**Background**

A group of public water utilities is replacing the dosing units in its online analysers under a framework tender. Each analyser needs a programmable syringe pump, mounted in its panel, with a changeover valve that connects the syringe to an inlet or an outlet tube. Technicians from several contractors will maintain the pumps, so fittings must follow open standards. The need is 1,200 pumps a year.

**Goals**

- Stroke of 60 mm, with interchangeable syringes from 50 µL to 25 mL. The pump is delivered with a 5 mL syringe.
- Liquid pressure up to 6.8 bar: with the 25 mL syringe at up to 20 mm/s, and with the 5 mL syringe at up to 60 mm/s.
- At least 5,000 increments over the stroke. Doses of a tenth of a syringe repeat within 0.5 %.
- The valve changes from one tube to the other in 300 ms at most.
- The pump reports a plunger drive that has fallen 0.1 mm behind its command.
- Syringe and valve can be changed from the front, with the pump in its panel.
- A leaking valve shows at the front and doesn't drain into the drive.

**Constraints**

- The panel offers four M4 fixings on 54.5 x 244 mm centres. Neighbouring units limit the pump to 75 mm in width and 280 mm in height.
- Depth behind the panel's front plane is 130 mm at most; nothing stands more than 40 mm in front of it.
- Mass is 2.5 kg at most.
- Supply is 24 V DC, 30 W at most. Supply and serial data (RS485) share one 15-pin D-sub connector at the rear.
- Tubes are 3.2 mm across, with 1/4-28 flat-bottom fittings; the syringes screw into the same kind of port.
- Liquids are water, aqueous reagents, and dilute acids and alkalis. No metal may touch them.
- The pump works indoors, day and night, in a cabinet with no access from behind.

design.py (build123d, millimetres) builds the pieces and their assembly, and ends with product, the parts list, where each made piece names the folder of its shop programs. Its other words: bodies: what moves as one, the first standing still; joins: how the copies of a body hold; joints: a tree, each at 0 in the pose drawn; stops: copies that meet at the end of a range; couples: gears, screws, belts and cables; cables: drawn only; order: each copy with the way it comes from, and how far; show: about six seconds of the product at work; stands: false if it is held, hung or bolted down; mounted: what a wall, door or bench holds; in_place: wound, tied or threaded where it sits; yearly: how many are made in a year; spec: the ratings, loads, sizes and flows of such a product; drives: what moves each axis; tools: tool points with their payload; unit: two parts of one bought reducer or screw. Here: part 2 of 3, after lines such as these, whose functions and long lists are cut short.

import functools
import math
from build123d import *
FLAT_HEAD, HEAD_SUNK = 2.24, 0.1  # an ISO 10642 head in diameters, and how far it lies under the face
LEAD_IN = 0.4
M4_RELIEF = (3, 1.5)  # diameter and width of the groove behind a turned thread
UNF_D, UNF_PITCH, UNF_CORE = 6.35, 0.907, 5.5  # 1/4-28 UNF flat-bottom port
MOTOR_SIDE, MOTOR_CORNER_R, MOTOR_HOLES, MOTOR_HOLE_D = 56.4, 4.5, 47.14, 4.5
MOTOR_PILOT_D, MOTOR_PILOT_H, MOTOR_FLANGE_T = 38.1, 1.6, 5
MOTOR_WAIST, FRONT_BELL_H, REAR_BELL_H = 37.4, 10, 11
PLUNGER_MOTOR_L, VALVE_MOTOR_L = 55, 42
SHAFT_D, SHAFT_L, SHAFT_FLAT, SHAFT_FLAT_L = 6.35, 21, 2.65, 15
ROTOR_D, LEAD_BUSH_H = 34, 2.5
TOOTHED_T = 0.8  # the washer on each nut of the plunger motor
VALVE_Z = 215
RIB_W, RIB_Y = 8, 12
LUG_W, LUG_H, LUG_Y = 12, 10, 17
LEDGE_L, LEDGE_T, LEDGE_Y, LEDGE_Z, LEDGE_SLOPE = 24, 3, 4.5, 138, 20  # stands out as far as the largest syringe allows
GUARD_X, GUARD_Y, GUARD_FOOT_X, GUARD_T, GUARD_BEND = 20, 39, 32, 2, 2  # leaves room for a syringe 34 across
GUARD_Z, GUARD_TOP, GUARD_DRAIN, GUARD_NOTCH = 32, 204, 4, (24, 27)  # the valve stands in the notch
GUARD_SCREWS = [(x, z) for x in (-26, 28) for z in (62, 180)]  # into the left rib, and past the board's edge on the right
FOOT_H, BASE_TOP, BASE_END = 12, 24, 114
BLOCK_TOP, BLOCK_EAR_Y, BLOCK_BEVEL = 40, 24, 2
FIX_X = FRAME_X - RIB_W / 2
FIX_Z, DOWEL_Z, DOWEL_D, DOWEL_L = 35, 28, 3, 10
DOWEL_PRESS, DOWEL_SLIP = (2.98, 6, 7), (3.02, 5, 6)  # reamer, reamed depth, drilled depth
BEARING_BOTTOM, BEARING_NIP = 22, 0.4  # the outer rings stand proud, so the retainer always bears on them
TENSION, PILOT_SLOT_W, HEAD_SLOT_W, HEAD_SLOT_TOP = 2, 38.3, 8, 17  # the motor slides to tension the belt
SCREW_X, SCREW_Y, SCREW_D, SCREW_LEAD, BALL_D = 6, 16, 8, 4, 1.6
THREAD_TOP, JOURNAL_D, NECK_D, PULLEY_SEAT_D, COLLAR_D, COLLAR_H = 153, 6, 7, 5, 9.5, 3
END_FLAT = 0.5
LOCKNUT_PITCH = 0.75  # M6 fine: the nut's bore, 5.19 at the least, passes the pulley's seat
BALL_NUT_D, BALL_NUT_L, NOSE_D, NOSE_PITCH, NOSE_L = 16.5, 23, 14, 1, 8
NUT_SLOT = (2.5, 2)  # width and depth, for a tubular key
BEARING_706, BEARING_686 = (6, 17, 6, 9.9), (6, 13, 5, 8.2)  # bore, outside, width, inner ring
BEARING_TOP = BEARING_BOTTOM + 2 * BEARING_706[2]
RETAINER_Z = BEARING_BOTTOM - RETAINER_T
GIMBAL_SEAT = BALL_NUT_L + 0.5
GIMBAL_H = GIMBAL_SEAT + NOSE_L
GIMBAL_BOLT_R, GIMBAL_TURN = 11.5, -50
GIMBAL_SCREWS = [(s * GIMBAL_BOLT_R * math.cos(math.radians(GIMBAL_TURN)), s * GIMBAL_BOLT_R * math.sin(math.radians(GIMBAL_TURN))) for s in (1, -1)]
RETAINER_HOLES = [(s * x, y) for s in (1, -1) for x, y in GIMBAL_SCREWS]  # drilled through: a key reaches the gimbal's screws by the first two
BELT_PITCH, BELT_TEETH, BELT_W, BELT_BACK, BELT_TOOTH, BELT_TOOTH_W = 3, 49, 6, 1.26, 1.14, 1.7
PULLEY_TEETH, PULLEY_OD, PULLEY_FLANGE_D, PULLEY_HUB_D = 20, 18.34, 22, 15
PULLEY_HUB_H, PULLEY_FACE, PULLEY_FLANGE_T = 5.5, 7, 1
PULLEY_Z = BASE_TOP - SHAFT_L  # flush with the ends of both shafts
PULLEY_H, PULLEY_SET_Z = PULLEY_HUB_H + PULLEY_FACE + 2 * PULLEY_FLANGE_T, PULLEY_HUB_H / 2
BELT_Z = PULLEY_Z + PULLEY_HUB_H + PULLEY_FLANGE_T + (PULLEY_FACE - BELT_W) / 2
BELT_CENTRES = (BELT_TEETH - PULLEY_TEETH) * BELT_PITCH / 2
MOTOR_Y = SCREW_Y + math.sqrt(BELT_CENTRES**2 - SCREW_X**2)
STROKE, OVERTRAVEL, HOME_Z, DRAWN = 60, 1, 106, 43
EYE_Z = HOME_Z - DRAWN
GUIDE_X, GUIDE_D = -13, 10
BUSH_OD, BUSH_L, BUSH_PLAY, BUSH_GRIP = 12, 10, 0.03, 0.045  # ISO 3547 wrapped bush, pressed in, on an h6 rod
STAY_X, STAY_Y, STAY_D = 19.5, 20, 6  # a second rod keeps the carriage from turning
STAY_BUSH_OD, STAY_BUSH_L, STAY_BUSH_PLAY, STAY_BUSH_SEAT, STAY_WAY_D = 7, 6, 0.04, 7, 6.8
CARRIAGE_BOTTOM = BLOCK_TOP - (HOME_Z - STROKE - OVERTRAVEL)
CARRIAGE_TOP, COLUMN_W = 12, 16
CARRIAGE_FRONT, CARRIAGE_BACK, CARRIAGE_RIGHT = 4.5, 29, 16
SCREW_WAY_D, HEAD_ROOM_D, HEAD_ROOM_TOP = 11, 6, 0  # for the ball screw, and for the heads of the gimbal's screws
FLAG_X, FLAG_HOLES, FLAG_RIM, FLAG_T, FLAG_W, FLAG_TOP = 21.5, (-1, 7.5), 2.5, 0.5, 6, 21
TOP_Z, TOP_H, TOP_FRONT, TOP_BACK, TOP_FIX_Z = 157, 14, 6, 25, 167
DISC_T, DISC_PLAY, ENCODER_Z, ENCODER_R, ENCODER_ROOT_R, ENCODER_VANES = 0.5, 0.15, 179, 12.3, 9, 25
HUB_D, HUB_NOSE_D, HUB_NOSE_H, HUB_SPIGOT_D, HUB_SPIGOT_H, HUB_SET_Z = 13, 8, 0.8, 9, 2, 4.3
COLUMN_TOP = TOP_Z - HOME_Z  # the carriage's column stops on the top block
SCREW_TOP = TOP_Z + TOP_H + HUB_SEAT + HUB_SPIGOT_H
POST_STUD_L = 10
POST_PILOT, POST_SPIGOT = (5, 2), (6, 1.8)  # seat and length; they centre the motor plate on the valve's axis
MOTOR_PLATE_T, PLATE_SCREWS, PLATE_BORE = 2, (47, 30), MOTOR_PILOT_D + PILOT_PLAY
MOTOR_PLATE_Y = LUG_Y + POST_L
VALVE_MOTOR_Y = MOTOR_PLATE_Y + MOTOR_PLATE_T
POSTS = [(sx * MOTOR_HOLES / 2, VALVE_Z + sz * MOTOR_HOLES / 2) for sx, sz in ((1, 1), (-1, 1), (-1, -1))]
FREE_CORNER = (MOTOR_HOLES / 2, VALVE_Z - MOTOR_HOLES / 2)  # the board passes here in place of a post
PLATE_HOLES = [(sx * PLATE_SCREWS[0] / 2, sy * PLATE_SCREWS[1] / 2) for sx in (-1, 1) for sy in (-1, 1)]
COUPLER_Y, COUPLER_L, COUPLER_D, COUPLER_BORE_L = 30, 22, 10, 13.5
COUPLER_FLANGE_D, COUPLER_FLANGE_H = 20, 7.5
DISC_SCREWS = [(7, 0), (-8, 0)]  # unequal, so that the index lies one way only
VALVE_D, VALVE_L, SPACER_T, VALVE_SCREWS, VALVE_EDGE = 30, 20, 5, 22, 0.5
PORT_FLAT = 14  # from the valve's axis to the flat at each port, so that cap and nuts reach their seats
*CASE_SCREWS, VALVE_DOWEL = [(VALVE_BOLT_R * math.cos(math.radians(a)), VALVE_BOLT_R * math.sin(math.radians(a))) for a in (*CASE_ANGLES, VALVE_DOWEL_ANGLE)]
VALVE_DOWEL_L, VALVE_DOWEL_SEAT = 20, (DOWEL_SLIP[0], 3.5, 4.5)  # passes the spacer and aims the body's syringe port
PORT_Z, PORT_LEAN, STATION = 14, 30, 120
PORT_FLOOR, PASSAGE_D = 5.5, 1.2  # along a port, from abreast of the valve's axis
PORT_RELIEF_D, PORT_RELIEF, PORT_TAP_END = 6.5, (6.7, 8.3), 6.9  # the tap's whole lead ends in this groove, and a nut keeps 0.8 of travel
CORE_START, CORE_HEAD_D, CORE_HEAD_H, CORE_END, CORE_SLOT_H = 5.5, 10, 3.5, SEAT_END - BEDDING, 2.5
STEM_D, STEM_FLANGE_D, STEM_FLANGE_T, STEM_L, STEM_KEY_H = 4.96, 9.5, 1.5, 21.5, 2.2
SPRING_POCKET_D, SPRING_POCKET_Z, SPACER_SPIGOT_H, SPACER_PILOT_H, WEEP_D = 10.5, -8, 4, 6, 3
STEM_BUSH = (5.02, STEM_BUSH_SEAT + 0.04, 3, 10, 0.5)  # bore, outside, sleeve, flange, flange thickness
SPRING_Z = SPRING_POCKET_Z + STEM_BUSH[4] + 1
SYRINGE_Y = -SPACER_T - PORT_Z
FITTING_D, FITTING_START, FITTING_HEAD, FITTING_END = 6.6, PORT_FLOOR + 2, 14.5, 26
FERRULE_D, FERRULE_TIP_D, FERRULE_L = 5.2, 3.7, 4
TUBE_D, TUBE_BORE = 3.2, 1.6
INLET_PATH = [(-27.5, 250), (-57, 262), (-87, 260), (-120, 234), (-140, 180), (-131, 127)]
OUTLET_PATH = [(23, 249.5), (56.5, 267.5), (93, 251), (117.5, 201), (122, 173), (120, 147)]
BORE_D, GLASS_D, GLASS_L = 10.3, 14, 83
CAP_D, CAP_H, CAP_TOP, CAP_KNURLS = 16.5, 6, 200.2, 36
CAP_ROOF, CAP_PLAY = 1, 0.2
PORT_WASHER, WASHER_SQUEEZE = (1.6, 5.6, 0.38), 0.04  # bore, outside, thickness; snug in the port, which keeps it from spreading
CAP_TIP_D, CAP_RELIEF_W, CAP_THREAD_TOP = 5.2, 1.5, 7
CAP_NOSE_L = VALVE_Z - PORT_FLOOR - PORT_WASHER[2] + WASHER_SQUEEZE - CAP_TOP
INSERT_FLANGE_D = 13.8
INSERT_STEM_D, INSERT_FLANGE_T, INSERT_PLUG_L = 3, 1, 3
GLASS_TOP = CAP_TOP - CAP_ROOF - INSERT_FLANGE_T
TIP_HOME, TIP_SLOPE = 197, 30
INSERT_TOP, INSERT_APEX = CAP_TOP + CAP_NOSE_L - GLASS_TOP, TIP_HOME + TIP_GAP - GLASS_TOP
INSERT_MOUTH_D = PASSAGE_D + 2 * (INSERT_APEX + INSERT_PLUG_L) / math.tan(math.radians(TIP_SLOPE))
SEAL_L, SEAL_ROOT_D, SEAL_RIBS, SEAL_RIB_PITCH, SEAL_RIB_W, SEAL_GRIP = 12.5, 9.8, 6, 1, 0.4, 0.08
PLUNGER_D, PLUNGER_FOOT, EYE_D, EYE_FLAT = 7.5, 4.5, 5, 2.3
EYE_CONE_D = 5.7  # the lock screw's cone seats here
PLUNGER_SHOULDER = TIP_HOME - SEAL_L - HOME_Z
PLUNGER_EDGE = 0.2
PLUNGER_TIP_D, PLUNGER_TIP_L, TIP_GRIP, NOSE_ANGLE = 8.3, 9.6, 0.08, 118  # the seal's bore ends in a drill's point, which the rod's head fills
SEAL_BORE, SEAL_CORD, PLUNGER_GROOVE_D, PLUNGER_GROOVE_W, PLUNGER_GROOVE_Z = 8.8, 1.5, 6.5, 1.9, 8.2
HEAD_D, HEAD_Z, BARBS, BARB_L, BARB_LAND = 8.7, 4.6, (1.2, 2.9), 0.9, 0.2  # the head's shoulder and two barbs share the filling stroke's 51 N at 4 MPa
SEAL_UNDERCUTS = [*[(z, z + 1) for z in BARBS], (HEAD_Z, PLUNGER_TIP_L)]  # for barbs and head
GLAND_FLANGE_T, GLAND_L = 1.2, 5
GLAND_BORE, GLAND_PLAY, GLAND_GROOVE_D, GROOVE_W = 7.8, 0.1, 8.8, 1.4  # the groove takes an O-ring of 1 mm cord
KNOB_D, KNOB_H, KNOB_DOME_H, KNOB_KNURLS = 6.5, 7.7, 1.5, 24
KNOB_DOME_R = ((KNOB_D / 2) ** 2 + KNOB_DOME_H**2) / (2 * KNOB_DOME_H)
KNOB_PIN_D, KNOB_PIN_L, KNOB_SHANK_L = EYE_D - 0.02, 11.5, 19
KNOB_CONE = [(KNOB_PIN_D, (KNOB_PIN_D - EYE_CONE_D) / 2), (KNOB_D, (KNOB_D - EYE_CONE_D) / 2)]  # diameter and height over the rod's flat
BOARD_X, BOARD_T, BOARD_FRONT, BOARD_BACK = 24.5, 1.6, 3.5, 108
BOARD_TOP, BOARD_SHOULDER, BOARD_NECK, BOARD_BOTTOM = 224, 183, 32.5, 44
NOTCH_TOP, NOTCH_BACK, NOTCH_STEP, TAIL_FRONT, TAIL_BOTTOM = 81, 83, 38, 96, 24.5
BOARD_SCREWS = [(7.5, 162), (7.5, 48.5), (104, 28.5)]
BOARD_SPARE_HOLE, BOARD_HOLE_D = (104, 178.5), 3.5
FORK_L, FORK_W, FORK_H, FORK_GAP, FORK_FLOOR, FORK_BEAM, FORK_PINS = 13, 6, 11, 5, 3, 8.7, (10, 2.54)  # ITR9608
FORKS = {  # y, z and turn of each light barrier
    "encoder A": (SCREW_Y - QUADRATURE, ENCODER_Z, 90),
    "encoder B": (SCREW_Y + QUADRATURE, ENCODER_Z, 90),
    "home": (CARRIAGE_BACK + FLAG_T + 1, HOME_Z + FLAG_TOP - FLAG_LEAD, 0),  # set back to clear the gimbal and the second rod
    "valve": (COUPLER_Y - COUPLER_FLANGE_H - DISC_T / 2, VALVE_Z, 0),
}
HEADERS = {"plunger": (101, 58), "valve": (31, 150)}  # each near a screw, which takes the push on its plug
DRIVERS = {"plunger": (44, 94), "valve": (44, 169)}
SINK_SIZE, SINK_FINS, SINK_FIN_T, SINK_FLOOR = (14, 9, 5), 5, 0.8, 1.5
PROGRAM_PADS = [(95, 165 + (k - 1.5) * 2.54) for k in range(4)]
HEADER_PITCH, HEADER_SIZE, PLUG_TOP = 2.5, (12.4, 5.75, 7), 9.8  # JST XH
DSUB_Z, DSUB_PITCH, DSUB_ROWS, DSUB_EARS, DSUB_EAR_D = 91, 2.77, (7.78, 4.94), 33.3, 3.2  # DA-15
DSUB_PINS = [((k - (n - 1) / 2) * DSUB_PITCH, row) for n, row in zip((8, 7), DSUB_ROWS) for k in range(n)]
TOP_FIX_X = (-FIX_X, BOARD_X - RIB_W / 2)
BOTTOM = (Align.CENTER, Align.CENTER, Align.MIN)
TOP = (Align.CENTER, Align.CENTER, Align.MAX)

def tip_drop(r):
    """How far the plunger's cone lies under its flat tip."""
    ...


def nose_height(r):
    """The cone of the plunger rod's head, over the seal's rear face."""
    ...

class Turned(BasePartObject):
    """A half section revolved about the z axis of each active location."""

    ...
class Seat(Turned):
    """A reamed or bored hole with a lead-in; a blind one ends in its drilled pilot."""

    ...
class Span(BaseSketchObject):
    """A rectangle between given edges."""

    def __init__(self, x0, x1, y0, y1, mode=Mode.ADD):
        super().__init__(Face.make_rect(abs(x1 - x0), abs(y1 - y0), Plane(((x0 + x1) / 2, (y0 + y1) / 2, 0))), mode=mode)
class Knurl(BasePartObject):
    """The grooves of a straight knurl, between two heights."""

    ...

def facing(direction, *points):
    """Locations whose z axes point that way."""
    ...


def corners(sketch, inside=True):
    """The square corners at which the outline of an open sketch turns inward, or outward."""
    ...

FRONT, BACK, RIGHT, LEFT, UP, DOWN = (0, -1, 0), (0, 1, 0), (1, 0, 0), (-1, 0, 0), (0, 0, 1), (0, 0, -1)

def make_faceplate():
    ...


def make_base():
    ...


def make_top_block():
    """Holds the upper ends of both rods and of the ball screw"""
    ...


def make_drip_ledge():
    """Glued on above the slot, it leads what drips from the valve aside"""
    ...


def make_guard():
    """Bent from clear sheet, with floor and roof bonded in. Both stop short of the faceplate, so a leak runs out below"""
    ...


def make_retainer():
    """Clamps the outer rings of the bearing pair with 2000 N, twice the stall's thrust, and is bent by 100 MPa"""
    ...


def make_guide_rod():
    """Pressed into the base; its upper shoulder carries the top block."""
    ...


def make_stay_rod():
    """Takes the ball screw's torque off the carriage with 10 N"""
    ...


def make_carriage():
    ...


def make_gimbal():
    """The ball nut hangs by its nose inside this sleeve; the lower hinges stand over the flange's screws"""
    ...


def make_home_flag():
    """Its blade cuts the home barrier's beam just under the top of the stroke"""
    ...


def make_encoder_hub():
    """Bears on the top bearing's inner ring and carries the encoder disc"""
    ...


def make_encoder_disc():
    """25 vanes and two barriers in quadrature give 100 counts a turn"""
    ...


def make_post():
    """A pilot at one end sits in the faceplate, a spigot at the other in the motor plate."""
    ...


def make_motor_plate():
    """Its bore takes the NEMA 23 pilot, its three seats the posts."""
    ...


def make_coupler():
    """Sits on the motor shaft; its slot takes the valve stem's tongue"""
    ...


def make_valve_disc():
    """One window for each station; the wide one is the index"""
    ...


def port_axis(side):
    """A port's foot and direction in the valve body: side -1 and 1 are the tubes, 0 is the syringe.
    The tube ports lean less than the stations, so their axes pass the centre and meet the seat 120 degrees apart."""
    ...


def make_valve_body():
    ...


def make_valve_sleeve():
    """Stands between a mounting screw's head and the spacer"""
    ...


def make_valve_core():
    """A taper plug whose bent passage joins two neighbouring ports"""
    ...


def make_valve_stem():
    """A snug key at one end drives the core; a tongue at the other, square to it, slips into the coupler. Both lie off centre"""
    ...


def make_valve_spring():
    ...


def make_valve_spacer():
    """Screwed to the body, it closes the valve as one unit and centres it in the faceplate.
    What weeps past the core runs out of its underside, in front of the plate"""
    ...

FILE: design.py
# ---------------------------------------------------------------- syringe

def make_syringe_cap():
    """Its 1/4-28 nose screws into the valve until the plain steel tip presses the port's washer; thread and shoulder keep 0.8 to spare."""
    with BuildPart() as cap:
        Cylinder(CAP_D / 2, CAP_H, align=TOP)
        chamfer(cap.edges().filter_by(GeomType.CIRCLE), 0.3)
        Knurl(CAP_D, CAP_KNURLS, -CAP_H, 0)
        tip, crest = CAP_TIP_D / 2, UNF_D / 2
        Turned((0, 0), (tip, 0), (tip, CAP_RELIEF_W), (crest, CAP_RELIEF_W), (crest, CAP_THREAD_TOP - crest + tip), (tip, CAP_THREAD_TOP), (tip, CAP_NOSE_L), (0, CAP_NOSE_L))
        with Locations(facing(DOWN, (0, 0, -CAP_H))):
            Hole((GLASS_D + CAP_PLAY) / 2, CAP_H - CAP_ROOF)
        chamfer(cap.edges().group_by(Axis.Z)[0].sort_by(SortBy.RADIUS)[0], 0.2)
        Hole(INSERT_STEM_D / 2)
    return cap.part


def make_cap_insert():
    """Keeps the liquid off the steel, and seals in the glass; its stem ends flush with the cap's tip"""
    plug, stem, flange = (BORE_D + SEAL_GRIP) / 2, (INSERT_STEM_D + SEAL_GRIP) / 2, INSERT_FLANGE_D / 2
    with BuildPart() as insert:
        Turned((PASSAGE_D / 2, INSERT_APEX), (INSERT_MOUTH_D / 2, -INSERT_PLUG_L), (plug - 0.2, -INSERT_PLUG_L), (plug, 0.4 - INSERT_PLUG_L), (plug, 0), (flange, 0),
               (flange, INSERT_FLANGE_T), (stem, INSERT_FLANGE_T), (stem, INSERT_TOP - 0.2), (stem - 0.2, INSERT_TOP), (PASSAGE_D / 2, INSERT_TOP))
    return insert.part


def make_barrel_collar():
    """Keeps the plunger rod off the glass and vents the room under the seal; an O-ring holds it."""
    spigot = (BORE_D - GLAND_PLAY) / 2
    with BuildPart() as collar:
        Cylinder(GLASS_D / 2, GLAND_FLANGE_T, align=TOP)
        Cylinder(spigot, GLAND_L, align=BOTTOM)
        chamfer(collar.edges().sort_by(Axis.Z)[-1], 0.3)
        with BuildSketch(Plane.XZ):
            Span(GLAND_GROOVE_D / 2, spigot, (GLAND_L - GROOVE_W) / 2, (GLAND_L + GROOVE_W) / 2)
        revolve(axis=Axis.Z, mode=Mode.SUBTRACT)
        Hole(GLAND_BORE / 2)
    return collar.part


def make_plunger_rod():
    neck, head, tip = (PLUNGER_TIP_D + TIP_GRIP) / 2, HEAD_D / 2, PASSAGE_D / 2
    with BuildPart() as rod:
        with Locations((0, 0, -PLUNGER_FOOT)):
            Cylinder(PLUNGER_D / 2, PLUNGER_FOOT + PLUNGER_SHOULDER, align=BOTTOM)
        chamfer(rod.edges().sort_by(Axis.Z)[0], PLUNGER_EDGE)
        with Locations((0, 0, PLUNGER_SHOULDER)):
            Turned((0, 0), (neck, 0), (neck, HEAD_Z), (head, HEAD_Z), (head, nose_height(head)), (tip, nose_height(tip)), (0, nose_height(tip)))
        with Locations([(0, 0, PLUNGER_SHOULDER + z) for z in BARBS]):
            Turned((0, 0), (head, 0), (head, BARB_LAND), (neck, BARB_L), (0, BARB_L))
        groove = PLUNGER_SHOULDER + PLUNGER_GROOVE_Z
        with BuildSketch(Plane.XZ):
            Span(PLUNGER_GROOVE_D / 2, head, groove - PLUNGER_GROOVE_W / 2, groove + PLUNGER_GROOVE_W / 2)
        revolve(axis=Axis.Z, mode=Mode.SUBTRACT)
        with BuildSketch(Plane.XZ.offset(EYE_FLAT)):
            Rectangle(PLUNGER_D, 2 * PLUNGER_FOOT)
        extrude(amount=PLUNGER_D, mode=Mode.SUBTRACT)
        with Locations(facing(FRONT, (0, -EYE_FLAT, 0))):
            CounterSinkHole(EYE_D / 2, EYE_CONE_D / 2, counter_sink_angle=90)
    return rod.part


def seal_grooves():
    """The upper edge of each groove between the seal's lips, under its tip."""
    return [-tip_drop(BORE_D / 2) - SEAL_RIB_W - k * SEAL_RIB_PITCH for k in range(SEAL_RIBS)]


def make_plunger_seal():
    """A thin cap over the rod's head; the O-ring lies under its second and third lips."""
    lip, root, skirt = (BORE_D + SEAL_GRIP) / 2, SEAL_ROOT_D / 2, seal_grooves()[-1]
    with BuildPart() as seal:
        Turned((0, 0), (PASSAGE_D / 2, 0), (lip, -tip_drop(lip)), (lip, skirt), (root, skirt), (root, -SEAL_L), (0, -SEAL_L))
        with BuildSketch(Plane.XZ):
            for z in seal_grooves()[:-1]:
                Span(root, lip, z - SEAL_RIB_PITCH + SEAL_RIB_W, z)
        revolve(axis=Axis.Z, mode=Mode.SUBTRACT)
        with Locations(facing(DOWN, (0, 0, -SEAL_L))):
            Seat(PLUNGER_TIP_D, PLUNGER_TIP_L)
        with Locations((0, 0, -SEAL_L)):
            Turned((0, PLUNGER_TIP_L), (PLUNGER_TIP_D / 2, PLUNGER_TIP_L), (0, nose_height(0)), mode=Mode.SUBTRACT)
        with BuildSketch(Plane.XZ):
            for start, end in SEAL_UNDERCUTS:
                Span(0, SEAL_BORE / 2, start - SEAL_L, end - SEAL_L)
        revolve(axis=Axis.Z, mode=Mode.SUBTRACT)
    return seal.part


def make_lock_screw():
    """A domed, knurled thumb screw. Its plain shank carries the thrust from the eye into the arm, its cone takes up the eye's play, and the M4 only draws it in."""
    pin, neck, stud, rim = KNOB_PIN_D / 2, M4_RELIEF[0] / 2, -KNOB_PIN_L - M4_RELIEF[1], KNOB_H - KNOB_DOME_H
    with BuildPart() as screw:
        with BuildSketch(Plane.XZ):
            with BuildLine():
                Polyline((0, KNOB_H), (0, -KNOB_SHANK_L), (1.5, -KNOB_SHANK_L), (2, 0.5 - KNOB_SHANK_L), (2, stud), (neck, stud), (neck, -KNOB_PIN_L),
                         (pin - 0.3, -KNOB_PIN_L), (pin, 0.3 - KNOB_PIN_L), *[(d / 2, z) for d, z in KNOB_CONE], (KNOB_D / 2, rim))
                RadiusArc((0, KNOB_H), (KNOB_D / 2, rim), KNOB_DOME_R)
            make_face()
        revolve(axis=Axis.Z)
        Knurl(KNOB_D, KNOB_KNURLS, 0, KNOB_H)
    return screw.part


# ---------------------------------------------------------------- board

def board_outline():
    with BuildSketch() as board:
        Span(BOARD_FRONT, BOARD_NECK, BOARD_BOTTOM, BOARD_TOP)
        Span(BOARD_NECK, BOARD_BACK, NOTCH_TOP, BOARD_SHOULDER)
        Span(NOTCH_BACK, BOARD_BACK, NOTCH_STEP, NOTCH_TOP)
        Span(TAIL_FRONT, BOARD_BACK, TAIL_BOTTOM, NOTCH_STEP)
        fillet(corners(board), 1)
    return board.sketch


def make_board():
    with BuildPart() as board:
        with BuildSketch():
            add(board_outline())
            with Locations(*BOARD_SCREWS, BOARD_SPARE_HOLE):
                Circle(BOARD_HOLE_D / 2, mode=Mode.SUBTRACT)
            with Locations((BOARD_BACK - DSUB_ROWS[1], DSUB_Z)), GridLocations(0, DSUB_EARS, 1, 2):
                Circle(DSUB_EAR_D / 2, mode=Mode.SUBTRACT)
            with Locations([Location((y, z), turn) for y, z, turn in FORKS.values()]), GridLocations(*FORK_PINS, 2, 2):
                Circle(0.4, mode=Mode.SUBTRACT)
            with Locations(*HEADERS.values()), GridLocations(0, HEADER_PITCH, 1, 4):
                Circle(0.475, mode=Mode.SUBTRACT)
            with Locations(PROGRAM_PADS):
                Circle(0.35, mode=Mode.SUBTRACT)
            with Locations([(BOARD_BACK - row, DSUB_Z + along) for along, row in DSUB_PINS]):
                Circle(0.5, mode=Mode.SUBTRACT)
        extrude(amount=BOARD_T)
    return board.part


# ---------------------------------------------------------------- bought units

@functools.cache
def motor_section():
    with BuildSketch() as section:
        Rectangle(MOTOR_SIDE, MOTOR_WAIST)
        Rectangle(MOTOR_WAIST, MOTOR_SIDE)
        fillet(corners(section, inside=False), 3)
        fillet(corners(section), MOTOR_CORNER_R)
    return section.sketch


def make_front_bell(tapped=False):
    with BuildPart() as bell:
        with BuildSketch():
            RectangleRounded(MOTOR_SIDE, MOTOR_SIDE, MOTOR_CORNER_R)
            with GridLocations(MOTOR_HOLES, MOTOR_HOLES, 2, 2):
                Circle(MOTOR_HOLE_D / 2, mode=Mode.SUBTRACT)
        extrude(amount=-MOTOR_FLANGE_T)
        extrude(motor_section(), FRONT_BELL_H, dir=DOWN)
        Cylinder(MOTOR_PILOT_D / 2, MOTOR_PILOT_H, align=BOTTOM)
        chamfer(bell.edges().sort_by(Axis.Z)[-1], 0.3)
        Hole(4.02)
        if tapped:
            with GridLocations(*PLATE_SCREWS, 2, 2):
                Hole(1.5, 7)
    return bell.part


def make_stator(length):
    with BuildPart() as stator:
        with BuildSketch(Plane.XY.offset(-FRONT_BELL_H)):
            add(motor_section())
            Circle(ROTOR_D / 2 + 0.2, mode=Mode.SUBTRACT)
        extrude(amount=FRONT_BELL_H + REAR_BELL_H - length)
    return stator.part


def make_rear_bell(length):
    """The leads leave through a bush on its -y side."""
    with BuildPart() as bell:
        with BuildSketch(Plane.XY.offset(-length)):
            add(motor_section())
        extrude(amount=REAR_BELL_H)
        chamfer(bell.edges().group_by(Axis.Z)[0], 0.6)
        with Locations(facing(FRONT, (0, -MOTOR_SIDE / 2, REAR_BELL_H / 2 - length))):
            Box(6, 13, LEAD_BUSH_H, align=BOTTOM)
        with Locations((0, 0, -length)):
            Hole(4.02)
            Hole(8, 1)
            with PolarLocations(22, 4, start_angle=45):
                Hole(2.8, 1)
    return bell.part


def make_rotor(length):
    with BuildPart() as rotor:
        Cylinder(SHAFT_D / 2 - 0.005, SHAFT_L, align=BOTTOM)
        chamfer(rotor.edges().sort_by(Axis.Z)[-1], LEAD_IN)
        Cylinder(4, length - 2, align=TOP)
        with Locations((0, 0, -FRONT_BELL_H - 0.05)):
            Cylinder(ROTOR_D / 2, length - FRONT_BELL_H - REAR_BELL_H - 0.1, align=TOP)
        with BuildSketch(Plane.XY.offset(SHAFT_L)):
            Span(-SHAFT_D, SHAFT_D, SHAFT_FLAT, SHAFT_D)
        extrude(amount=-SHAFT_FLAT_L, mode=Mode.SUBTRACT)
    return rotor.part


def make_ball_screw():
    """Bought with its ends machined; z is the height over the floor."""
    start, upper_seat = BEARING_TOP + COLLAR_H, TOP_Z + TOP_H - BEARING_686[2]
    with BuildPart() as screw:
        Turned((0, PULLEY_Z), (PULLEY_SEAT_D / 2 - 0.4, PULLEY_Z), (PULLEY_SEAT_D / 2 - 0.005, PULLEY_Z + 0.4), (PULLEY_SEAT_D / 2 - 0.005, PULLEY_Z + PULLEY_H), (JOURNAL_D / 2, PULLEY_Z + PULLEY_H),
               (JOURNAL_D / 2, BEARING_TOP), (COLLAR_D / 2, BEARING_TOP), (COLLAR_D / 2, start), (SCREW_D / 2, start), (SCREW_D / 2, THREAD_TOP),
               (NECK_D / 2, THREAD_TOP + 0.5), (NECK_D / 2, upper_seat), (JOURNAL_D / 2, upper_seat), (JOURNAL_D / 2, SCREW_TOP - 0.4), (JOURNAL_D / 2 - 0.4, SCREW_TOP), (0, SCREW_TOP))
        for d, z0, z1 in ((PULLEY_SEAT_D, 0, PULLEY_Z + PULLEY_HUB_H), (JOURNAL_D, TOP_Z + TOP_H + 1.5, SCREW_TOP)):
            with BuildSketch(Plane.XY.offset(z0)):
                Span(-d, END_FLAT - d / 2, -d, d)
            extrude(amount=z1 - z0, mode=Mode.SUBTRACT)
        with BuildPart(mode=Mode.PRIVATE) as turn:
            with BuildLine() as helix:
                Helix(SCREW_LEAD, SCREW_LEAD, SCREW_D / 2 + 0.15)
            with BuildSketch(Plane.XZ), Locations((SCREW_D / 2 + 0.15, 0)):
                Circle(BALL_D / 2 + 0.05)
            sweep(path=helix.line, is_frenet=True)
        for k in range(int((THREAD_TOP - start) / SCREW_LEAD) - 1):
            with Locations(Location((0, 0, start + 2 + k * SCREW_LEAD), (0, 0, 45))):
                add(turn.part, mode=Mode.SUBTRACT)
    return screw.part


def make_ball_nut():
    with BuildPart() as nut:
        Cylinder(BALL_NUT_D / 2, BALL_NUT_L, align=BOTTOM)
        Cylinder(NOSE_D / 2, NOSE_L, align=TOP)
        rims = nut.edges().filter_by(GeomType.CIRCLE).sort_by(Axis.Z)
        chamfer([rims[0], rims[-1]], 0.6)
        Hole(SCREW_D / 2 + 0.03)
        with Locations((0, 0, BALL_NUT_L)):
            Box(BALL_NUT_D, *NUT_SLOT, align=TOP, mode=Mode.SUBTRACT)
    return nut.part


def make_pulley(bore, flanged):
    """Its set screw lies toward -x. One without flanges slides into the belt, hub first."""
    with BuildPart() as pulley:
        with BuildSketch(Plane.XY.offset(PULLEY_HUB_H)):
            Circle(PULLEY_OD / 2)
            with PolarLocations(PULLEY_OD / 2, PULLEY_TEETH):
                SlotOverall(2 * BELT_TOOTH, BELT_TOOTH_W + 0.2, mode=Mode.SUBTRACT)
        extrude(amount=PULLEY_H - PULLEY_HUB_H)
        Cylinder(PULLEY_HUB_D / 2, PULLEY_HUB_H, align=BOTTOM)
        if flanged:
            with Locations((0, 0, PULLEY_HUB_H), (0, 0, PULLEY_H - PULLEY_FLANGE_T)):
                Cylinder(PULLEY_FLANGE_D / 2, PULLEY_FLANGE_T, align=BOTTOM)
        with Locations((0, 0, PULLEY_H)):
            Seat(bore, PULLEY_H)
        with Locations(facing(LEFT, (-PULLEY_HUB_D / 2, 0, PULLEY_SET_Z))):
            Hole(1.5, PULLEY_HUB_D / 2)
    return pulley.part


def make_belt():
    """Its teeth are drawn on the free runs only"""
    with BuildPart() as belt:
        with BuildSketch():
            SlotCenterToCenter(BELT_CENTRES, PULLEY_OD + 2 * BELT_BACK)
            SlotCenterToCenter(BELT_CENTRES, PULLEY_OD, mode=Mode.SUBTRACT)
            with GridLocations(BELT_PITCH, PULLEY_OD - 2 * BELT_TOOTH + BELT_TOOTH_W, int(BELT_CENTRES / BELT_PITCH) - 3, 2):
                Circle(BELT_TOOTH_W / 2)
        extrude(amount=BELT_W)
    return belt.part


def make_bush(bore, outside, length, flange=0, flange_t=0):
    with BuildPart() as bush:
        Cylinder(outside / 2, length, align=TOP)
        chamfer(bush.edges().filter_by(GeomType.CIRCLE).sort_by(Axis.Z)[0], 0.2)
        if flange:
            Cylinder(flange / 2, flange_t, align=BOTTOM)
        Hole(bore / 2)
    return bush.part


def make_barrel():
    """Precision-bore borosilicate tube with a tick every 0.2 mL."""
    with BuildPart() as barrel:
        Cylinder(GLASS_D / 2, GLASS_L, align=TOP)
        Hole(BORE_D / 2)
        for k in range(1, 26):
            z = TIP_HOME - tip_drop(BORE_D / 2) - GLASS_TOP - k * STROKE / 25
            with BuildSketch(Plane.YZ):
                Span(GLASS_D / 2 - 0.1, GLASS_D, z - 0.1, z + 0.1)
            revolve(axis=Axis.Z, revolution_arc=20 if k % 5 else 40, mode=Mode.SUBTRACT)
    return barrel.part


FERRULE_CONE = [(FERRULE_D / 2, FITTING_START - 0.3), (FERRULE_TIP_D / 2, PORT_FLOOR + FERRULE_L)]


def make_ferrule():
    """As the nut has closed it on the tube."""
    bite = TUBE_D / 2 - 0.04
    with BuildPart() as ferrule:
        Turned((bite, PORT_FLOOR), (FERRULE_D / 2, PORT_FLOOR), *FERRULE_CONE, (bite, PORT_FLOOR + FERRULE_L))
    return ferrule.part


def make_tube_nut():
    with BuildPart() as nut:
        with BuildSketch(Plane.XY.offset(FITTING_HEAD)):
            Circle(FITTING_D / 2)
            with PolarLocations(FITTING_D / 2 + 0.6, 6):
                Circle(0.9, mode=Mode.SUBTRACT)
        extrude(amount=FITTING_END - FITTING_HEAD)
        with Locations((0, 0, FITTING_START)):
            Cylinder(UNF_D / 2, FITTING_HEAD - FITTING_START, align=BOTTOM)
        Turned((0, FITTING_START - 0.3), *FERRULE_CONE, (FERRULE_TIP_D / 2, PORT_FLOOR + FERRULE_L + 0.5), (0, PORT_FLOOR + FERRULE_L + 0.5), mode=Mode.SUBTRACT)
        Hole(TUBE_D / 2 + 0.05, FITTING_END)
    return nut.part


def make_tube(side, path):
    """Drawn in the valve body's coordinates, as it hangs."""
    foot, way = port_axis(side)
    with BuildPart() as tube:
        with BuildLine() as run:
            bend = Line(foot + way * PORT_FLOOR, foot + way * FITTING_END)
            for x, z in path:
                bend = TangentArc(bend @ 1, (x, z - VALVE_Z, PORT_Z), tangent=bend % 1)
        with BuildSketch(Plane(foot + way * PORT_FLOOR, x_dir=UP, z_dir=way)):
            Circle(TUBE_D / 2)
            Circle(TUBE_BORE / 2, mode=Mode.SUBTRACT)
        sweep(path=run.wire())
    return tube.part


def make_fork():
    with BuildPart() as fork:
        Box(FORK_L, FORK_W, FORK_H, align=BOTTOM)
        with Locations((0, 0, FORK_FLOOR)):
            Box(FORK_GAP, FORK_W, FORK_H, align=BOTTOM, mode=Mode.SUBTRACT)
        with GridLocations(*FORK_PINS, 2, 2):
            Cylinder(0.3, BOARD_T + 1, align=TOP)
    return fork.part


def make_heat_sink():
    length, width, height = SINK_SIZE
    pitch = (width - SINK_FIN_T) / (SINK_FINS - 1)
    with BuildPart() as sink:
        Box(length, width, SINK_FLOOR, align=BOTTOM)
        with GridLocations(0, pitch, 1, SINK_FINS):
            Box(length, SINK_FIN_T, height, align=BOTTOM)
    return sink.part


def make_header():
    """Two slots in one wall key the plug."""
    length, width, height = HEADER_SIZE
    with BuildPart() as header:
        Box(length, width, height, align=BOTTOM)
        with Locations((0, 0, 2)):
            Box(length - 1.6, width - 1.6, height, align=BOTTOM, mode=Mode.SUBTRACT)
        with Locations((0, width / 2, 3)), GridLocations(3 * HEADER_PITCH, 0, 2, 1):
            Box(1.2, 2, height, align=BOTTOM, mode=Mode.SUBTRACT)
        with Locations((0, 0, -BOARD_T - 1.5)), GridLocations(HEADER_PITCH, 0, 4, 1):
            Cylinder(0.32, BOARD_T + 1.5 + height - 1, align=BOTTOM)
    return header.part


def make_plug():
    length, width, height = HEADER_SIZE
    with BuildPart() as plug:
        with Locations((0, 0, 2)):
            Box(length - 1.6, width - 1.6, PLUG_TOP - 2, align=BOTTOM)
            with GridLocations(HEADER_PITCH, 0, 4, 1):
                Cylinder(0.32, height - 2, align=BOTTOM, mode=Mode.SUBTRACT)
        with Locations((0, width / 2 - 0.8, 3.5)), GridLocations(3 * HEADER_PITCH, 0, 2, 1):
            Box(1, 1.4, PLUG_TOP - 3.5, align=BOTTOM)
        with Locations((0, 0, PLUG_TOP)):
            Box(length, width - 1.6, 1, align=TOP)
    return plug.part


def make_dsub():
    """Right-angle DA-15 plug; y = 0 is the board's edge, the shell points to +y."""
    with BuildPart() as dsub:
        with BuildSketch():
            Span(-19.6, 19.6, -9.6, 0)
        extrude(amount=2.5)
        with BuildSketch():
            Span(-12, 12, -9.6, 0)
            Span(-19.6, 19.6, -2.5, 0.4)
        extrude(amount=12.5)
        with BuildSketch(Plane.XZ), Locations((0, 6.25)):
            Trapezoid(26.4, 8.8, 80, rotation=180)
            fillet(vertices(), 2.5)
        extrude(amount=-6)
        with BuildSketch(Plane.XZ.offset(-0.4)), Locations((0, 6.25)):
            Trapezoid(25.4, 7.9, 80, rotation=180)
            fillet(vertices(), 2)
            with Locations([(along, row - sum(DSUB_ROWS) / 2) for along, row in DSUB_PINS]):
                Circle(0.5, mode=Mode.SUBTRACT)
        extrude(amount=-6, mode=Mode.SUBTRACT)
        with BuildSketch(Plane.XZ), Locations((0, 6.25)), GridLocations(DSUB_EARS, 0, 2, 1):
            RegularPolygon(2.7, 6)
            Circle(1.2, mode=Mode.SUBTRACT)
        extrude(amount=-5.4)
        with Locations([(along, -row) for along, row in DSUB_PINS]):
            Cylinder(0.35, BOARD_T + 1.2, align=TOP)
        with Locations((0, -DSUB_ROWS[1])), GridLocations(DSUB_EARS, 0, 2, 1):
            Cylinder(1.5, BOARD_T + 1, align=TOP)
    return dsub.part


# ---------------------------------------------------------------- standard parts

def make_screw(d, length, head):
    """head: "socket" ISO 4762, "pan" ISO 7045, "button" ISO 7380, "flat" ISO 10642, "set" ISO 4026."""
    with BuildPart() as screw:
        Cylinder(d / 2, length, align=TOP)
        chamfer(screw.edges().sort_by(Axis.Z)[0], 0.12 * d)
        across, high, key = {"socket": {2.5: (4.5, 2.5, 2), 4: (7, 4, 3)}, "pan": {2: (4, 1.6, 0), 3: (5.6, 2.4, 0), 4: (8, 3.1, 0)}, "button": {4: (7.6, 2.2, 2.5)},
                             "flat": {2.5: (0, 0, 1.5), 3: (0, 0, 2)}, "set": {3: (0, 0, 1.5)}}[head][d]
        if head == "flat":
            Cone(d / 2, FLAT_HEAD * d / 2, (FLAT_HEAD - 1) * d / 2, align=TOP)
        if across:
            Cylinder(across / 2, high, align=BOTTOM)
            fillet(screw.edges().sort_by(Axis.Z)[-1], high * {"socket": 0.1, "pan": 0.55, "button": 0.85}[head])
        with BuildSketch(Plane.XY.offset(high)):
            if key:
                RegularPolygon(key / 2, 6, major_radius=False)
            else:
                Rectangle(d, d / 5)
                Rectangle(d / 5, d)
        extrude(amount=-d * 0.45, mode=Mode.SUBTRACT)
    return screw.part


def make_nut(d, flats, height):
    with BuildPart() as nut:
        with BuildSketch():
            RegularPolygon(flats / 2, 6, major_radius=False)
        extrude(amount=height)
        bevel = flats / 16
        Turned((d / 2, 0), (flats / 2, 0), (0.58 * flats, bevel), (0.58 * flats, height - bevel), (flats / 2, height), (d / 2, height), mode=Mode.INTERSECT)
    return nut.part


def make_motor_nut():
    """M4 with a captive toothed washer, which bites into the flange while the screw is turned from below."""
    with BuildPart() as nut:
        with BuildSketch():
            Circle(4)
            with PolarLocations(4, 10):
                Rectangle(1.8, 0.9, mode=Mode.SUBTRACT)
            Circle(2.15, mode=Mode.SUBTRACT)
        extrude(amount=TOOTHED_T)
        with Locations((0, 0, TOOTHED_T)):
            add(make_nut(4, 7, 3.2))
    return nut.part


def make_washer(bore, outside, thickness):
    with BuildPart() as washer:
        Cylinder(outside / 2, thickness, align=BOTTOM)
        Hole(bore / 2)
    return washer.part


def make_outer_ring(bore, outside, width, inner):
    race = outside / 2 - (outside - bore) / 8
    with BuildPart() as ring:
        Turned((inner / 2 + 0.02, 0.3), (race, 0.3), (race, 0), (outside / 2, 0), (outside / 2, width), (race, width), (race, width - 0.3), (inner / 2 + 0.02, width - 0.3))
    return ring.part


def make_inner_ring(bore, outside, width, inner):
    return make_washer(bore, inner, width)


def make_dowel(length):
    with BuildPart() as dowel:
        Cylinder(DOWEL_D / 2, length, align=BOTTOM)
        chamfer(dowel.edges().filter_by(GeomType.CIRCLE), 0.3)
    return dowel.part


def make_o_ring(bore, cord):
    with BuildPart() as ring:
        Torus((bore + cord) / 2, cord / 2)
    return ring.part


# ---------------------------------------------------------------- places

def on_valve(z=0.0):
    return Plane.XZ.offset(SPACER_T + z).location * Pos(0, VALVE_Z)


def on_valve_axis(y):
    return on_valve(-SPACER_T - y)


def on_port(side):
    foot, way = port_axis(side)
    return on_valve() * Plane(foot, z_dir=way).location


def on_screw(z):
    return Pos(SCREW_X, SCREW_Y, z)


def on_syringe(z):
    return Pos(0, SYRINGE_Y, z)


def under_board(y, z, turn=0):
    return Plane((BOARD_X, y, z), x_dir=BACK, z_dir=LEFT).location * Rot(0, 0, turn)


def over_board(y, z):
    return Plane.YZ.offset(BOARD_X + BOARD_T).location * Pos(y, z)


ON_GIMBAL = on_screw(EYE_Z + CARRIAGE_TOP) * Rot(0, 0, GIMBAL_TURN)

ON_PLUNGER_MOTOR = Pos(0, MOTOR_Y, BASE_TOP) * Rot(180, 0, 0)
ON_VALVE_MOTOR = on_valve_axis(VALVE_MOTOR_Y)
ON_COUPLER = on_valve_axis(COUPLER_Y)
MOTOR_BOLTS = [(sx * MOTOR_HOLES / 2, MOTOR_Y + sy * MOTOR_HOLES / 2) for sx in (-1, 1) for sy in (-1, 1)]
GLASS_BOTTOM = GLASS_TOP - GLASS_L
BELT_TURN = math.degrees(math.atan2(MOTOR_Y - SCREW_Y, -SCREW_X))

if __name__ == "__main__":
    m2x4, m3x8, m4x35 = (make_screw(d, length, "pan") for d, length in ((2, 4), (3, 8), (4, 35)))
    gimbal_screw, m4x16, m4x20 = (make_screw(d, length, "socket") for d, length in ((2.5, 16), (4, 16), (4, 20)))
    case_screw, retainer_screw = (make_screw(d, 10, "flat") for d in (2.5, 3))
    set_screw, motor_nut, m3_washer = make_screw(3, 4, "set"), make_motor_nut(), make_washer(3.2, 7, 0.5)
    thrust_outer, thrust_inner = make_outer_ring(*BEARING_706), make_inner_ring(*BEARING_706)
    guide_bush = make_bush(GUIDE_D + BUSH_PLAY, BUSH_OD + BUSH_GRIP, BUSH_L)
    post, dowel, fork, header, plug = make_post(), make_dowel(DOWEL_L), make_fork(), make_header(), make_plug()
    tube_nut, ferrule, sleeve = make_tube_nut(), make_ferrule(), make_valve_sleeve()

    assembly = Compound(children=[
        Location() * make_faceplate(),  # Faceplate-1
        Plane.XZ.location * Pos(0, LEDGE_Z) * Rot(0, 0, -LEDGE_SLOPE) * make_drip_ledge(),  # Drip ledge-1
        Location() * make_base(),  # Base-1
        Pos(0, 0, TOP_Z) * make_top_block(),  # Top block-1
        *[place * dowel for place in facing(BACK, *[(s * FIX_X, RIB_Y - DOWEL_PRESS[1], DOWEL_Z) for s in (-1, 1)])],  # Dowel
        *[place * m4x20 for place in facing(BACK, *[(s * FIX_X, BLOCK_EAR_Y, FIX_Z) for s in (-1, 1)])],  # Base screw
        *[place * m4x20 for place in facing(BACK, *[(x, TOP_BACK, TOP_FIX_Z) for x in TOP_FIX_X])],  # Top block screw

        Pos(GUIDE_X, SCREW_Y, BLOCK_TOP) * make_guide_rod(),  # Guide rod-1
        Pos(STAY_X, STAY_Y, BLOCK_TOP) * make_stay_rod(),  # Stay rod-1
        *[on_screw(BEARING_BOTTOM + k * BEARING_706[2]) * thrust_outer for k in (1, 0)],  # Thrust bearing outer
        *[on_screw(BEARING_BOTTOM + k * BEARING_706[2]) * thrust_inner for k in (1, 0)],  # Thrust bearing inner
        on_screw(RETAINER_Z) * make_retainer(),  # Bearing retainer-1
        *[place * retainer_screw for place in facing(DOWN, *[(SCREW_X + x, SCREW_Y + y, RETAINER_Z + HEAD_SUNK) for x, y in RETAINER_HOLES])],  # Retainer screw
        on_screw(0) * make_ball_screw(),  # Ball screw-1
        on_screw(BEARING_BOTTOM - 3) * make_nut(6, 10, 3),  # Locknut-1
        on_screw(TOP_Z + TOP_H - BEARING_686[2]) * make_outer_ring(*BEARING_686),  # Top bearing outer-1
        on_screw(TOP_Z + TOP_H - BEARING_686[2]) * make_inner_ring(*BEARING_686),  # Top bearing inner-1
        on_screw(TOP_Z + TOP_H) * make_encoder_hub(),  # Encoder hub-1
        on_screw(ENCODER_Z - DISC_T / 2) * make_encoder_disc(),  # Encoder disc-1
        facing(LEFT, (SCREW_X - JOURNAL_D / 2 + END_FLAT - 4, SCREW_Y, TOP_Z + TOP_H + HUB_SET_Z))[0] * set_screw,  # Set screw-1

        Pos(0, 0, EYE_Z) * make_carriage(),  # Carriage-1
        Pos(GUIDE_X, SCREW_Y, EYE_Z + COLUMN_TOP - 0.5) * guide_bush,  # Guide bush-1
        facing(DOWN, (GUIDE_X, SCREW_Y, EYE_Z + CARRIAGE_BOTTOM + 0.5))[0] * guide_bush,  # Guide bush-2
        Pos(STAY_X, STAY_Y, EYE_Z + CARRIAGE_TOP - 0.5) * make_bush(STAY_D + STAY_BUSH_PLAY, STAY_BUSH_OD + BUSH_GRIP, STAY_BUSH_L),  # Stay bush-1
        ON_GIMBAL * make_gimbal(),  # Gimbal-1
        *[place * gimbal_screw for place in facing(DOWN, *[(SCREW_X + x, SCREW_Y + y, EYE_Z + HEAD_ROOM_TOP) for x, y in GIMBAL_SCREWS])],  # Gimbal screw
        ON_GIMBAL * Pos(0, 0, GIMBAL_SEAT) * Rot(180, 0, 0) * make_ball_nut(),  # Ball nut-1
        Pos(0, CARRIAGE_BACK + FLAG_T, EYE_Z) * Rot(90, 0, 0) * make_home_flag(),  # Home flag-1
        *[place * m2x4 for place in facing(BACK, *[(FLAG_X, CARRIAGE_BACK + FLAG_T, EYE_Z + z) for z in FLAG_HOLES])],  # Flag screw

        ON_PLUNGER_MOTOR * make_front_bell(),  # Plunger motor front bell-1
        ON_PLUNGER_MOTOR * make_stator(PLUNGER_MOTOR_L),  # Plunger motor stator-1
        ON_PLUNGER_MOTOR * make_rear_bell(PLUNGER_MOTOR_L),  # Plunger motor rear bell-1
        ON_PLUNGER_MOTOR * Rot(0, 0, 90) * make_rotor(PLUNGER_MOTOR_L),  # Plunger motor rotor-1
        *[place * m4x20 for place in facing(DOWN, *[(x, y, HEAD_SLOT_TOP) for x, y in MOTOR_BOLTS])],  # Motor screw
        *[Pos(x, y, BASE_TOP + MOTOR_FLANGE_T) * motor_nut for x, y in MOTOR_BOLTS],  # Motor nut
        on_screw(PULLEY_Z) * make_pulley(PULLEY_SEAT_D, flanged=True),  # Screw pulley-1
        Pos(0, MOTOR_Y, PULLEY_Z) * make_pulley(SHAFT_D, flanged=False),  # Motor pulley-1
        facing(LEFT, (SCREW_X - PULLEY_SEAT_D / 2 + END_FLAT - 4, SCREW_Y, PULLEY_Z + PULLEY_SET_Z))[0] * set_screw,  # Set screw-2
        facing(LEFT, (-SHAFT_FLAT - 4, MOTOR_Y, PULLEY_Z + PULLEY_SET_Z))[0] * set_screw,  # Set screw-3
        Pos(SCREW_X / 2, (SCREW_Y + MOTOR_Y) / 2, BELT_Z) * Rot(0, 0, BELT_TURN) * make_belt(),  # Belt-1

        *[Pos(x, LUG_Y, z) * Rot(-90, 0, 0) * post for x, z in POSTS],  # Motor post
        ON_VALVE_MOTOR * make_motor_plate(),  # Motor plate-1
        ON_VALVE_MOTOR * make_front_bell(tapped=True),  # Valve motor front bell-1
        ON_VALVE_MOTOR * make_stator(VALVE_MOTOR_L),  # Valve motor stator-1
        ON_VALVE_MOTOR * make_rear_bell(VALVE_MOTOR_L),  # Valve motor rear bell-1
        ON_VALVE_MOTOR * make_rotor(VALVE_MOTOR_L),  # Valve motor rotor-1
        *[ON_VALVE_MOTOR * Pos(x, y, MOTOR_PLATE_T) * m3_washer for x, y in PLATE_HOLES],  # Plate washer
        *[ON_VALVE_MOTOR * Pos(x, y, MOTOR_PLATE_T + 0.5) * m3x8 for x, y in PLATE_HOLES],  # Plate screw
        facing(FRONT, (FREE_CORNER[0], MOTOR_PLATE_Y, FREE_CORNER[1]))[0] * make_screw(4, 12, "button"),  # Corner screw-1
        facing(BACK, (FREE_CORNER[0], VALVE_MOTOR_Y + MOTOR_FLANGE_T, FREE_CORNER[1]))[0] * make_nut(4, 7, 3.2),  # Nut-1
        *[place * m4x16 for place in facing(BACK, *[(x, VALVE_MOTOR_Y + MOTOR_FLANGE_T, z) for x, z in POSTS])],  # Post screw
        ON_COUPLER * make_coupler(),  # Coupler-1
        ON_COUPLER * facing(BACK, (0, SHAFT_FLAT + 4, COUPLER_FLANGE_H / 2))[0] * set_screw,  # Set screw-4
        ON_COUPLER * Pos(0, 0, COUPLER_FLANGE_H) * make_valve_disc(),  # Valve disc-1
        *[ON_COUPLER * Pos(x, y, COUPLER_FLANGE_H + DISC_T) * m2x4 for x, y in DISC_SCREWS],  # Disc screw

        on_valve() * make_valve_body(),  # Valve body-1
        *[on_valve() * Pos(s * VALVE_SCREWS / 2, 0) * sleeve for s in (-1, 1)],  # Valve sleeve
        on_valve() * make_valve_core(),  # Valve core-1
        on_valve(CORE_START - STEM_FLANGE_T) * make_valve_stem(),  # Valve stem-1
        on_valve(SPRING_Z) * make_valve_spring(),  # Valve spring-1
        on_valve(SPRING_Z - 1) * make_washer(5.3, 10, 1),  # Spring washer-1
        on_valve(SPRING_POCKET_Z) * make_bush(*STEM_BUSH),  # Stem bush-1
        on_valve() * make_valve_spacer(),  # Valve spacer-1
        *[on_valve(HEAD_SUNK - SPACER_T) * Pos(x, y) * Rot(180, 0, 0) * case_screw for x, y in CASE_SCREWS],  # Case screw
        on_valve_axis(RIB_Y) * Pos(*VALVE_DOWEL) * make_dowel(VALVE_DOWEL_L),  # Valve dowel-1
        *[on_valve(VALVE_L) * Pos(s * VALVE_SCREWS / 2, 0) * m4x35 for s in (-1, 1)],  # Valve screw
        *[on_port(side) * ferrule for side in (-1, 1)],  # Ferrule
        *[on_port(side) * tube_nut for side in (-1, 1)],  # Tube nut
        on_valve() * make_tube(-1, INLET_PATH),  # Inlet tube-1
        on_valve() * make_tube(1, OUTLET_PATH),  # Outlet tube-1

        on_syringe(VALVE_Z - PORT_FLOOR - PORT_WASHER[2]) * make_washer(*PORT_WASHER),  # Port washer-1
        on_syringe(CAP_TOP) * make_syringe_cap(),  # Syringe cap-1
        on_syringe(GLASS_TOP) * make_cap_insert(),  # Cap insert-1
        on_syringe(GLASS_TOP) * Rot(0, 0, -75) * make_barrel(),  # Barrel-1
        on_syringe(GLASS_BOTTOM) * make_barrel_collar(),  # Barrel collar-1
        on_syringe(GLASS_BOTTOM + GLAND_L / 2) * make_o_ring(8.5, 1),  # Collar O-ring-1
        on_syringe(EYE_Z) * make_plunger_rod(),  # Plunger rod-1
        on_syringe(TIP_HOME - DRAWN) * make_plunger_seal(),  # Plunger seal-1
        on_syringe(EYE_Z + PLUNGER_SHOULDER + PLUNGER_GROOVE_Z) * make_o_ring(PLUNGER_GROOVE_D, SEAL_CORD),  # Seal O-ring-1
        facing(FRONT, (0, SYRINGE_Y - EYE_FLAT, EYE_Z))[0] * make_lock_screw(),  # Lock screw-1

        Pos(0, 0, GUARD_Z) * make_guard(),  # Guard-1
        *[place * m3_washer for place in facing(FRONT, *[(x, -GUARD_T, z) for x, z in GUARD_SCREWS])],  # Guard washer
        *[place * m3x8 for place in facing(FRONT, *[(x, -GUARD_T - 0.5, z) for x, z in GUARD_SCREWS])],  # Guard screw

        Plane.YZ.offset(BOARD_X).location * make_board(),  # Control board-1
        *[over_board(*spot) * m3_washer for spot in BOARD_SCREWS],  # Board washer
        *[over_board(*spot) * Pos(0, 0, 0.5) * m3x8 for spot in BOARD_SCREWS],  # Board screw
        over_board(*DRIVERS["plunger"]) * make_heat_sink(),  # Heat sink-1
        *[under_board(*spot) * fork for spot in FORKS.values()],  # Light barrier
        *[under_board(*spot, 90) * header for spot in HEADERS.values()],  # Motor header
        *[under_board(*spot, 90) * plug for spot in HEADERS.values()],  # Motor plug
        under_board(BOARD_BACK, DSUB_Z, -90) * make_dsub(),  # Host connector-1
    ])


def made(folder, material, finish, **more):
    return {"folder": folder, "material": material, "finish": finish, **more}


def bought(name, finish, material, grams, **more):
    return {"bought": name, "finish": finish, "material": material, "grams": grams, **more}


def thread(male, d, pitch, start, end):
    return {"male": male, "d": d, "pitch": pitch, "from": tuple(start), "to": tuple(end)}


def copies(name, count, first=1):
    return [f"{name}-{k}" for k in range(first, first + count)]


def put(names, way, travel):
    return {"put": [names] if isinstance(names, str) else names, "from": tuple(way), "travel": travel}


def motor_pieces(name, rating, stator_grams, rotor_grams, **front):
    return {
        f"{name} front bell": bought(rating, "aluminium", "aluminium A380", 65, **front),
        f"{name} stator": bought(rating, "black paint", "electrical steel M400-50A", stator_grams),
        f"{name} rear bell": bought(rating, "aluminium", "aluminium A380", 55),
        f"{name} rotor": bought(rating, "steel", "steel C45", rotor_grams),
    }


def motor_copies(name):
    return [f"{name} {part}-1" for part in ("front bell", "stator", "rear bell", "rotor")]


def motor_leads(axis, *stations):
    """Four cores side by side from a motor's bush to its plug; a station is a point, a heading and the way across."""
    stations = (*stations, ((BOARD_X - PLUG_TOP, *HEADERS[axis]), RIGHT, UP))
    return [{"d": 1.3, "finish": f"{colour} plastic",
             "through": [["frame", tuple(Vector(at) + Vector(across) * (k - 1.5) * HEADER_PITCH), heading] for at, heading, across in stations]}
            for k, colour in enumerate(("black", "#1f8a3b", "#c0281e", "#2050b0"))]


ALUMINIUM, STAINLESS, SHEET = "aluminium 6061-T6", "stainless steel 303", "stainless steel 304"
HARD_PLASTIC = "PPSU"
GIMBAL_STEEL = "alloy steel 42CrMo4"  # at 38 HRC; its hinges bear 350 MPa at full thrust and tilt
ANODISED, WHITE = "#1a1a22 anodised aluminium", "#f2f2ee plastic"
BALL_SCREW = "ball screw 8 x 4 C7 with M14 x 1 nut, ends machined"
BEARING_PAIR = "angular-contact ball bearing 706A DF P5, 6 x 17 x 6, one of a matched, preloaded pair"
SOLDERED = [*copies("Light barrier", 4), *copies("Motor header", 2), "Host connector-1"]
PORTS = [port_axis(side) for side in (-1, 0, 1)]
PORT_WAYS = [(way.X, 0, way.Y) for _, way in PORTS]


def in_port(side):
    """A point in the tube where it leaves its nut."""
    return tuple((on_port(side) * Pos(0, 0, FITTING_END)).position)


product = {
    "name": "Programmable industrial syringe pump, 60 mm stroke",
    "yearly": 1200,
    "pieces": {
        "Faceplate": made("faceplate", ALUMINIUM, ANODISED),
        "Base": made("base", ALUMINIUM, ANODISED),
        "Top block": made("top_block", ALUMINIUM, ANODISED),
        "Carriage": made("carriage", ALUMINIUM, ANODISED),
        "Guide rod": made("guide_rod", "hardened shaft steel", "chrome"),
        "Stay rod": made("stay_rod", "hardened shaft steel", "chrome"),
        "Gimbal": made("gimbal", GIMBAL_STEEL, "blackened steel", threads=[thread(False, NOSE_D, NOSE_PITCH, (0, 0, GIMBAL_SEAT), (0, 0, GIMBAL_H))]),
        "Bearing retainer": made("bearing_retainer", SHEET, "stainless steel"),
        "Home flag": made("home_flag", SHEET, "stainless steel"),
        "Encoder hub": made("encoder_hub", ALUMINIUM, "aluminium"),
        "Encoder disc": made("encoder_disc", SHEET, "stainless steel"),
        "Motor post": made("motor_post", STAINLESS, "stainless steel", threads=[thread(True, 4, 0.7, (0, 0, -POST_PILOT[1] - M4_RELIEF[1]), (0, 0, -POST_STUD_L))]),
        "Motor plate": made("motor_plate", SHEET, "stainless steel"),
        "Coupler": made("coupler", STAINLESS, "stainless steel"),
        "Valve disc": made("valve_disc", SHEET, "stainless steel"),
        "Valve body": made("valve_body", HARD_PLASTIC, "#dfe2e2 plastic",
                           threads=[thread(False, UNF_D, UNF_PITCH, foot + way * PORT_FLAT, foot + way * PORT_RELIEF[1]) for foot, way in PORTS]),
        "Valve sleeve": made("valve_sleeve", SHEET, "stainless steel"),
        "Valve core": made("valve_core", "PTFE", WHITE),
        "Valve stem": made("valve_stem", STAINLESS, "stainless steel"),
        "Valve spring": made("valve_spring", SHEET, "stainless steel"),
        "Valve spacer": made("valve_spacer", ALUMINIUM, ANODISED),
        "Syringe cap": made("syringe_cap", STAINLESS, "stainless steel", threads=[thread(True, UNF_D, UNF_PITCH, (0, 0, CAP_RELIEF_W), (0, 0, CAP_THREAD_TOP))]),
        "Cap insert": made("cap_insert", "PTFE", WHITE),
        "Barrel collar": made("barrel_collar", "PTFE", "#8d9098 plastic"),
        "Plunger rod": made("plunger_rod", "stainless steel 316", "stainless steel"),
        "Plunger seal": made("plunger_seal", "PTFE", WHITE),
        "Lock screw": made("lock_screw", STAINLESS, "stainless steel", threads=[thread(True, 4, 0.7, (0, 0, -KNOB_PIN_L - M4_RELIEF[1]), (0, 0, -KNOB_SHANK_L))]),
        "Control board": made("control_board", "FR4", "#1c9a5c plastic"),
        "Drip ledge": made("drip_ledge", HARD_PLASTIC, "#dfe2e2 plastic"),
        "Guard": made("guard", "PC", "clear"),

        **motor_pieces("Plunger motor", "stepper motor NEMA 23 x 55, 1.8 deg, 24 V, 2 A, 1.6 ohm, 4 mH, 0.9 N m", 365, 215),
        **motor_pieces("Valve motor", "stepper motor NEMA 23 x 42, 1.8 deg, 24 V, 1 A, 0.5 N m, face tapped 4 x M3 to order", 230, 135,
                       threads=[thread(False, 3, 0.5, (x, y, 0), (x, y, -7)) for x, y in PLATE_HOLES]),
        "Ball screw": bought(BALL_SCREW, "steel", "alloy steel 42CrMo4", 55, threads=[thread(True, JOURNAL_D, LOCKNUT_PITCH, (0, 0, PULLEY_Z + PULLEY_H), (0, 0, BEARING_BOTTOM + 1.5))]),
        "Ball nut": bought(BALL_SCREW, "steel", "bearing steel 100Cr6", 32, threads=[thread(True, NOSE_D, NOSE_PITCH, (0, 0, 0), (0, 0, -NOSE_L))]),
        **{name: bought(f"timing pulley 3GT, 20 teeth, {kind}, bore {bore}", "aluminium", ALUMINIUM, 8,
                        threads=[thread(False, 3, 0.5, (-PULLEY_HUB_D / 2, 0, PULLEY_SET_Z), (-bore / 2, 0, PULLEY_SET_Z))])
           for name, kind, bore in (("Screw pulley", "flanged", PULLEY_SEAT_D), ("Motor pulley", "no flanges", SHAFT_D))},
        "Belt": bought("timing belt 147-3GT-6", "black rubber", "rubber CR", 2),
        "Thrust bearing outer": bought(BEARING_PAIR, "steel", "bearing steel 100Cr6", 4),
        "Thrust bearing inner": bought(BEARING_PAIR, "steel", "bearing steel 100Cr6", 2),
        "Guide bush": bought("PTFE-lined wrapped bush ISO 3547 10 x 12 x 10", "bronze", "phosphor bronze", 2.7),
        "Stay bush": bought("polymer plain bearing 6 x 7 x 6", "#55585c plastic", "acetal (POM)", 0.1),
        "Stem bush": bought("flanged polymer plain bearing 5 x 6 x 3.5", "#55585c plastic", "acetal (POM)", 0.1),
        "Barrel": bought("precision-bore borosilicate glass tube 14 x 10.3 x 83, graduated", "clear", "glass", 13),
        "Tube nut": bought("flangeless tube nut 1/4-28 for 3.2 mm tube", "#0f8ad8 plastic", "acetal (POM)", 0.6,
                           threads=[thread(True, UNF_D, UNF_PITCH, (0, 0, FITTING_START), (0, 0, FITTING_HEAD))]),
        "Ferrule": bought("flangeless ETFE ferrule for 3.2 mm tube", WHITE, "PTFE", 0.1),
        "Port washer": bought("PTFE sealing washer 5.6 x 1.6 x 0.38 for 1/4-28 flat-bottom ports", WHITE, "PTFE", 0.03),
        "Inlet tube": bought("PTFE tube 3.2 x 1.6, 255 long", "#e4eaee plastic", "PTFE", 3.5, tube=TUBE_D),
        "Outlet tube": bought("PTFE tube 3.2 x 1.6, 225 long", "#e4eaee plastic", "PTFE", 3.1, tube=TUBE_D),
        "Light barrier": bought("slotted optical sensor ITR9608", "black plastic", "PC", 0.7),
        "Motor header": bought("pin header JST B4B-XH-A, 3 A", WHITE, "PA6", 0.5),
        "Motor plug": bought("crimp plug JST XHP-4, 3 A", WHITE, "PA6", 0.4),
        "Host connector": bought("D-sub connector DA-15 male, right angle, 5 A", "zinc steel", "PBT-GF30", 10),
        "Heat sink": bought("stick-on heat sink 14 x 9 x 5 with insulating thermal tape", "aluminium", "aluminium 6063-T6", 1),
        "Motor nut": bought("hexagon nut M4 with captive toothed lock washer", "stainless steel", SHEET, 1,
                            threads=[thread(False, 4, 0.7, (0, 0, TOOTHED_T), (0, 0, TOOTHED_T + 3.2))]),

        "Top bearing outer": {"bought": "BEARING 686"},
        "Top bearing inner": {"bought": "BEARING 686"},
        "Collar O-ring": {"bought": "ORING 8.5x1", "material": "rubber FKM"},
        "Seal O-ring": {"bought": "ORING 6.5x1.5", "material": "rubber FKM"},
        "Dowel": {"bought": "ISO2338 3x10"},
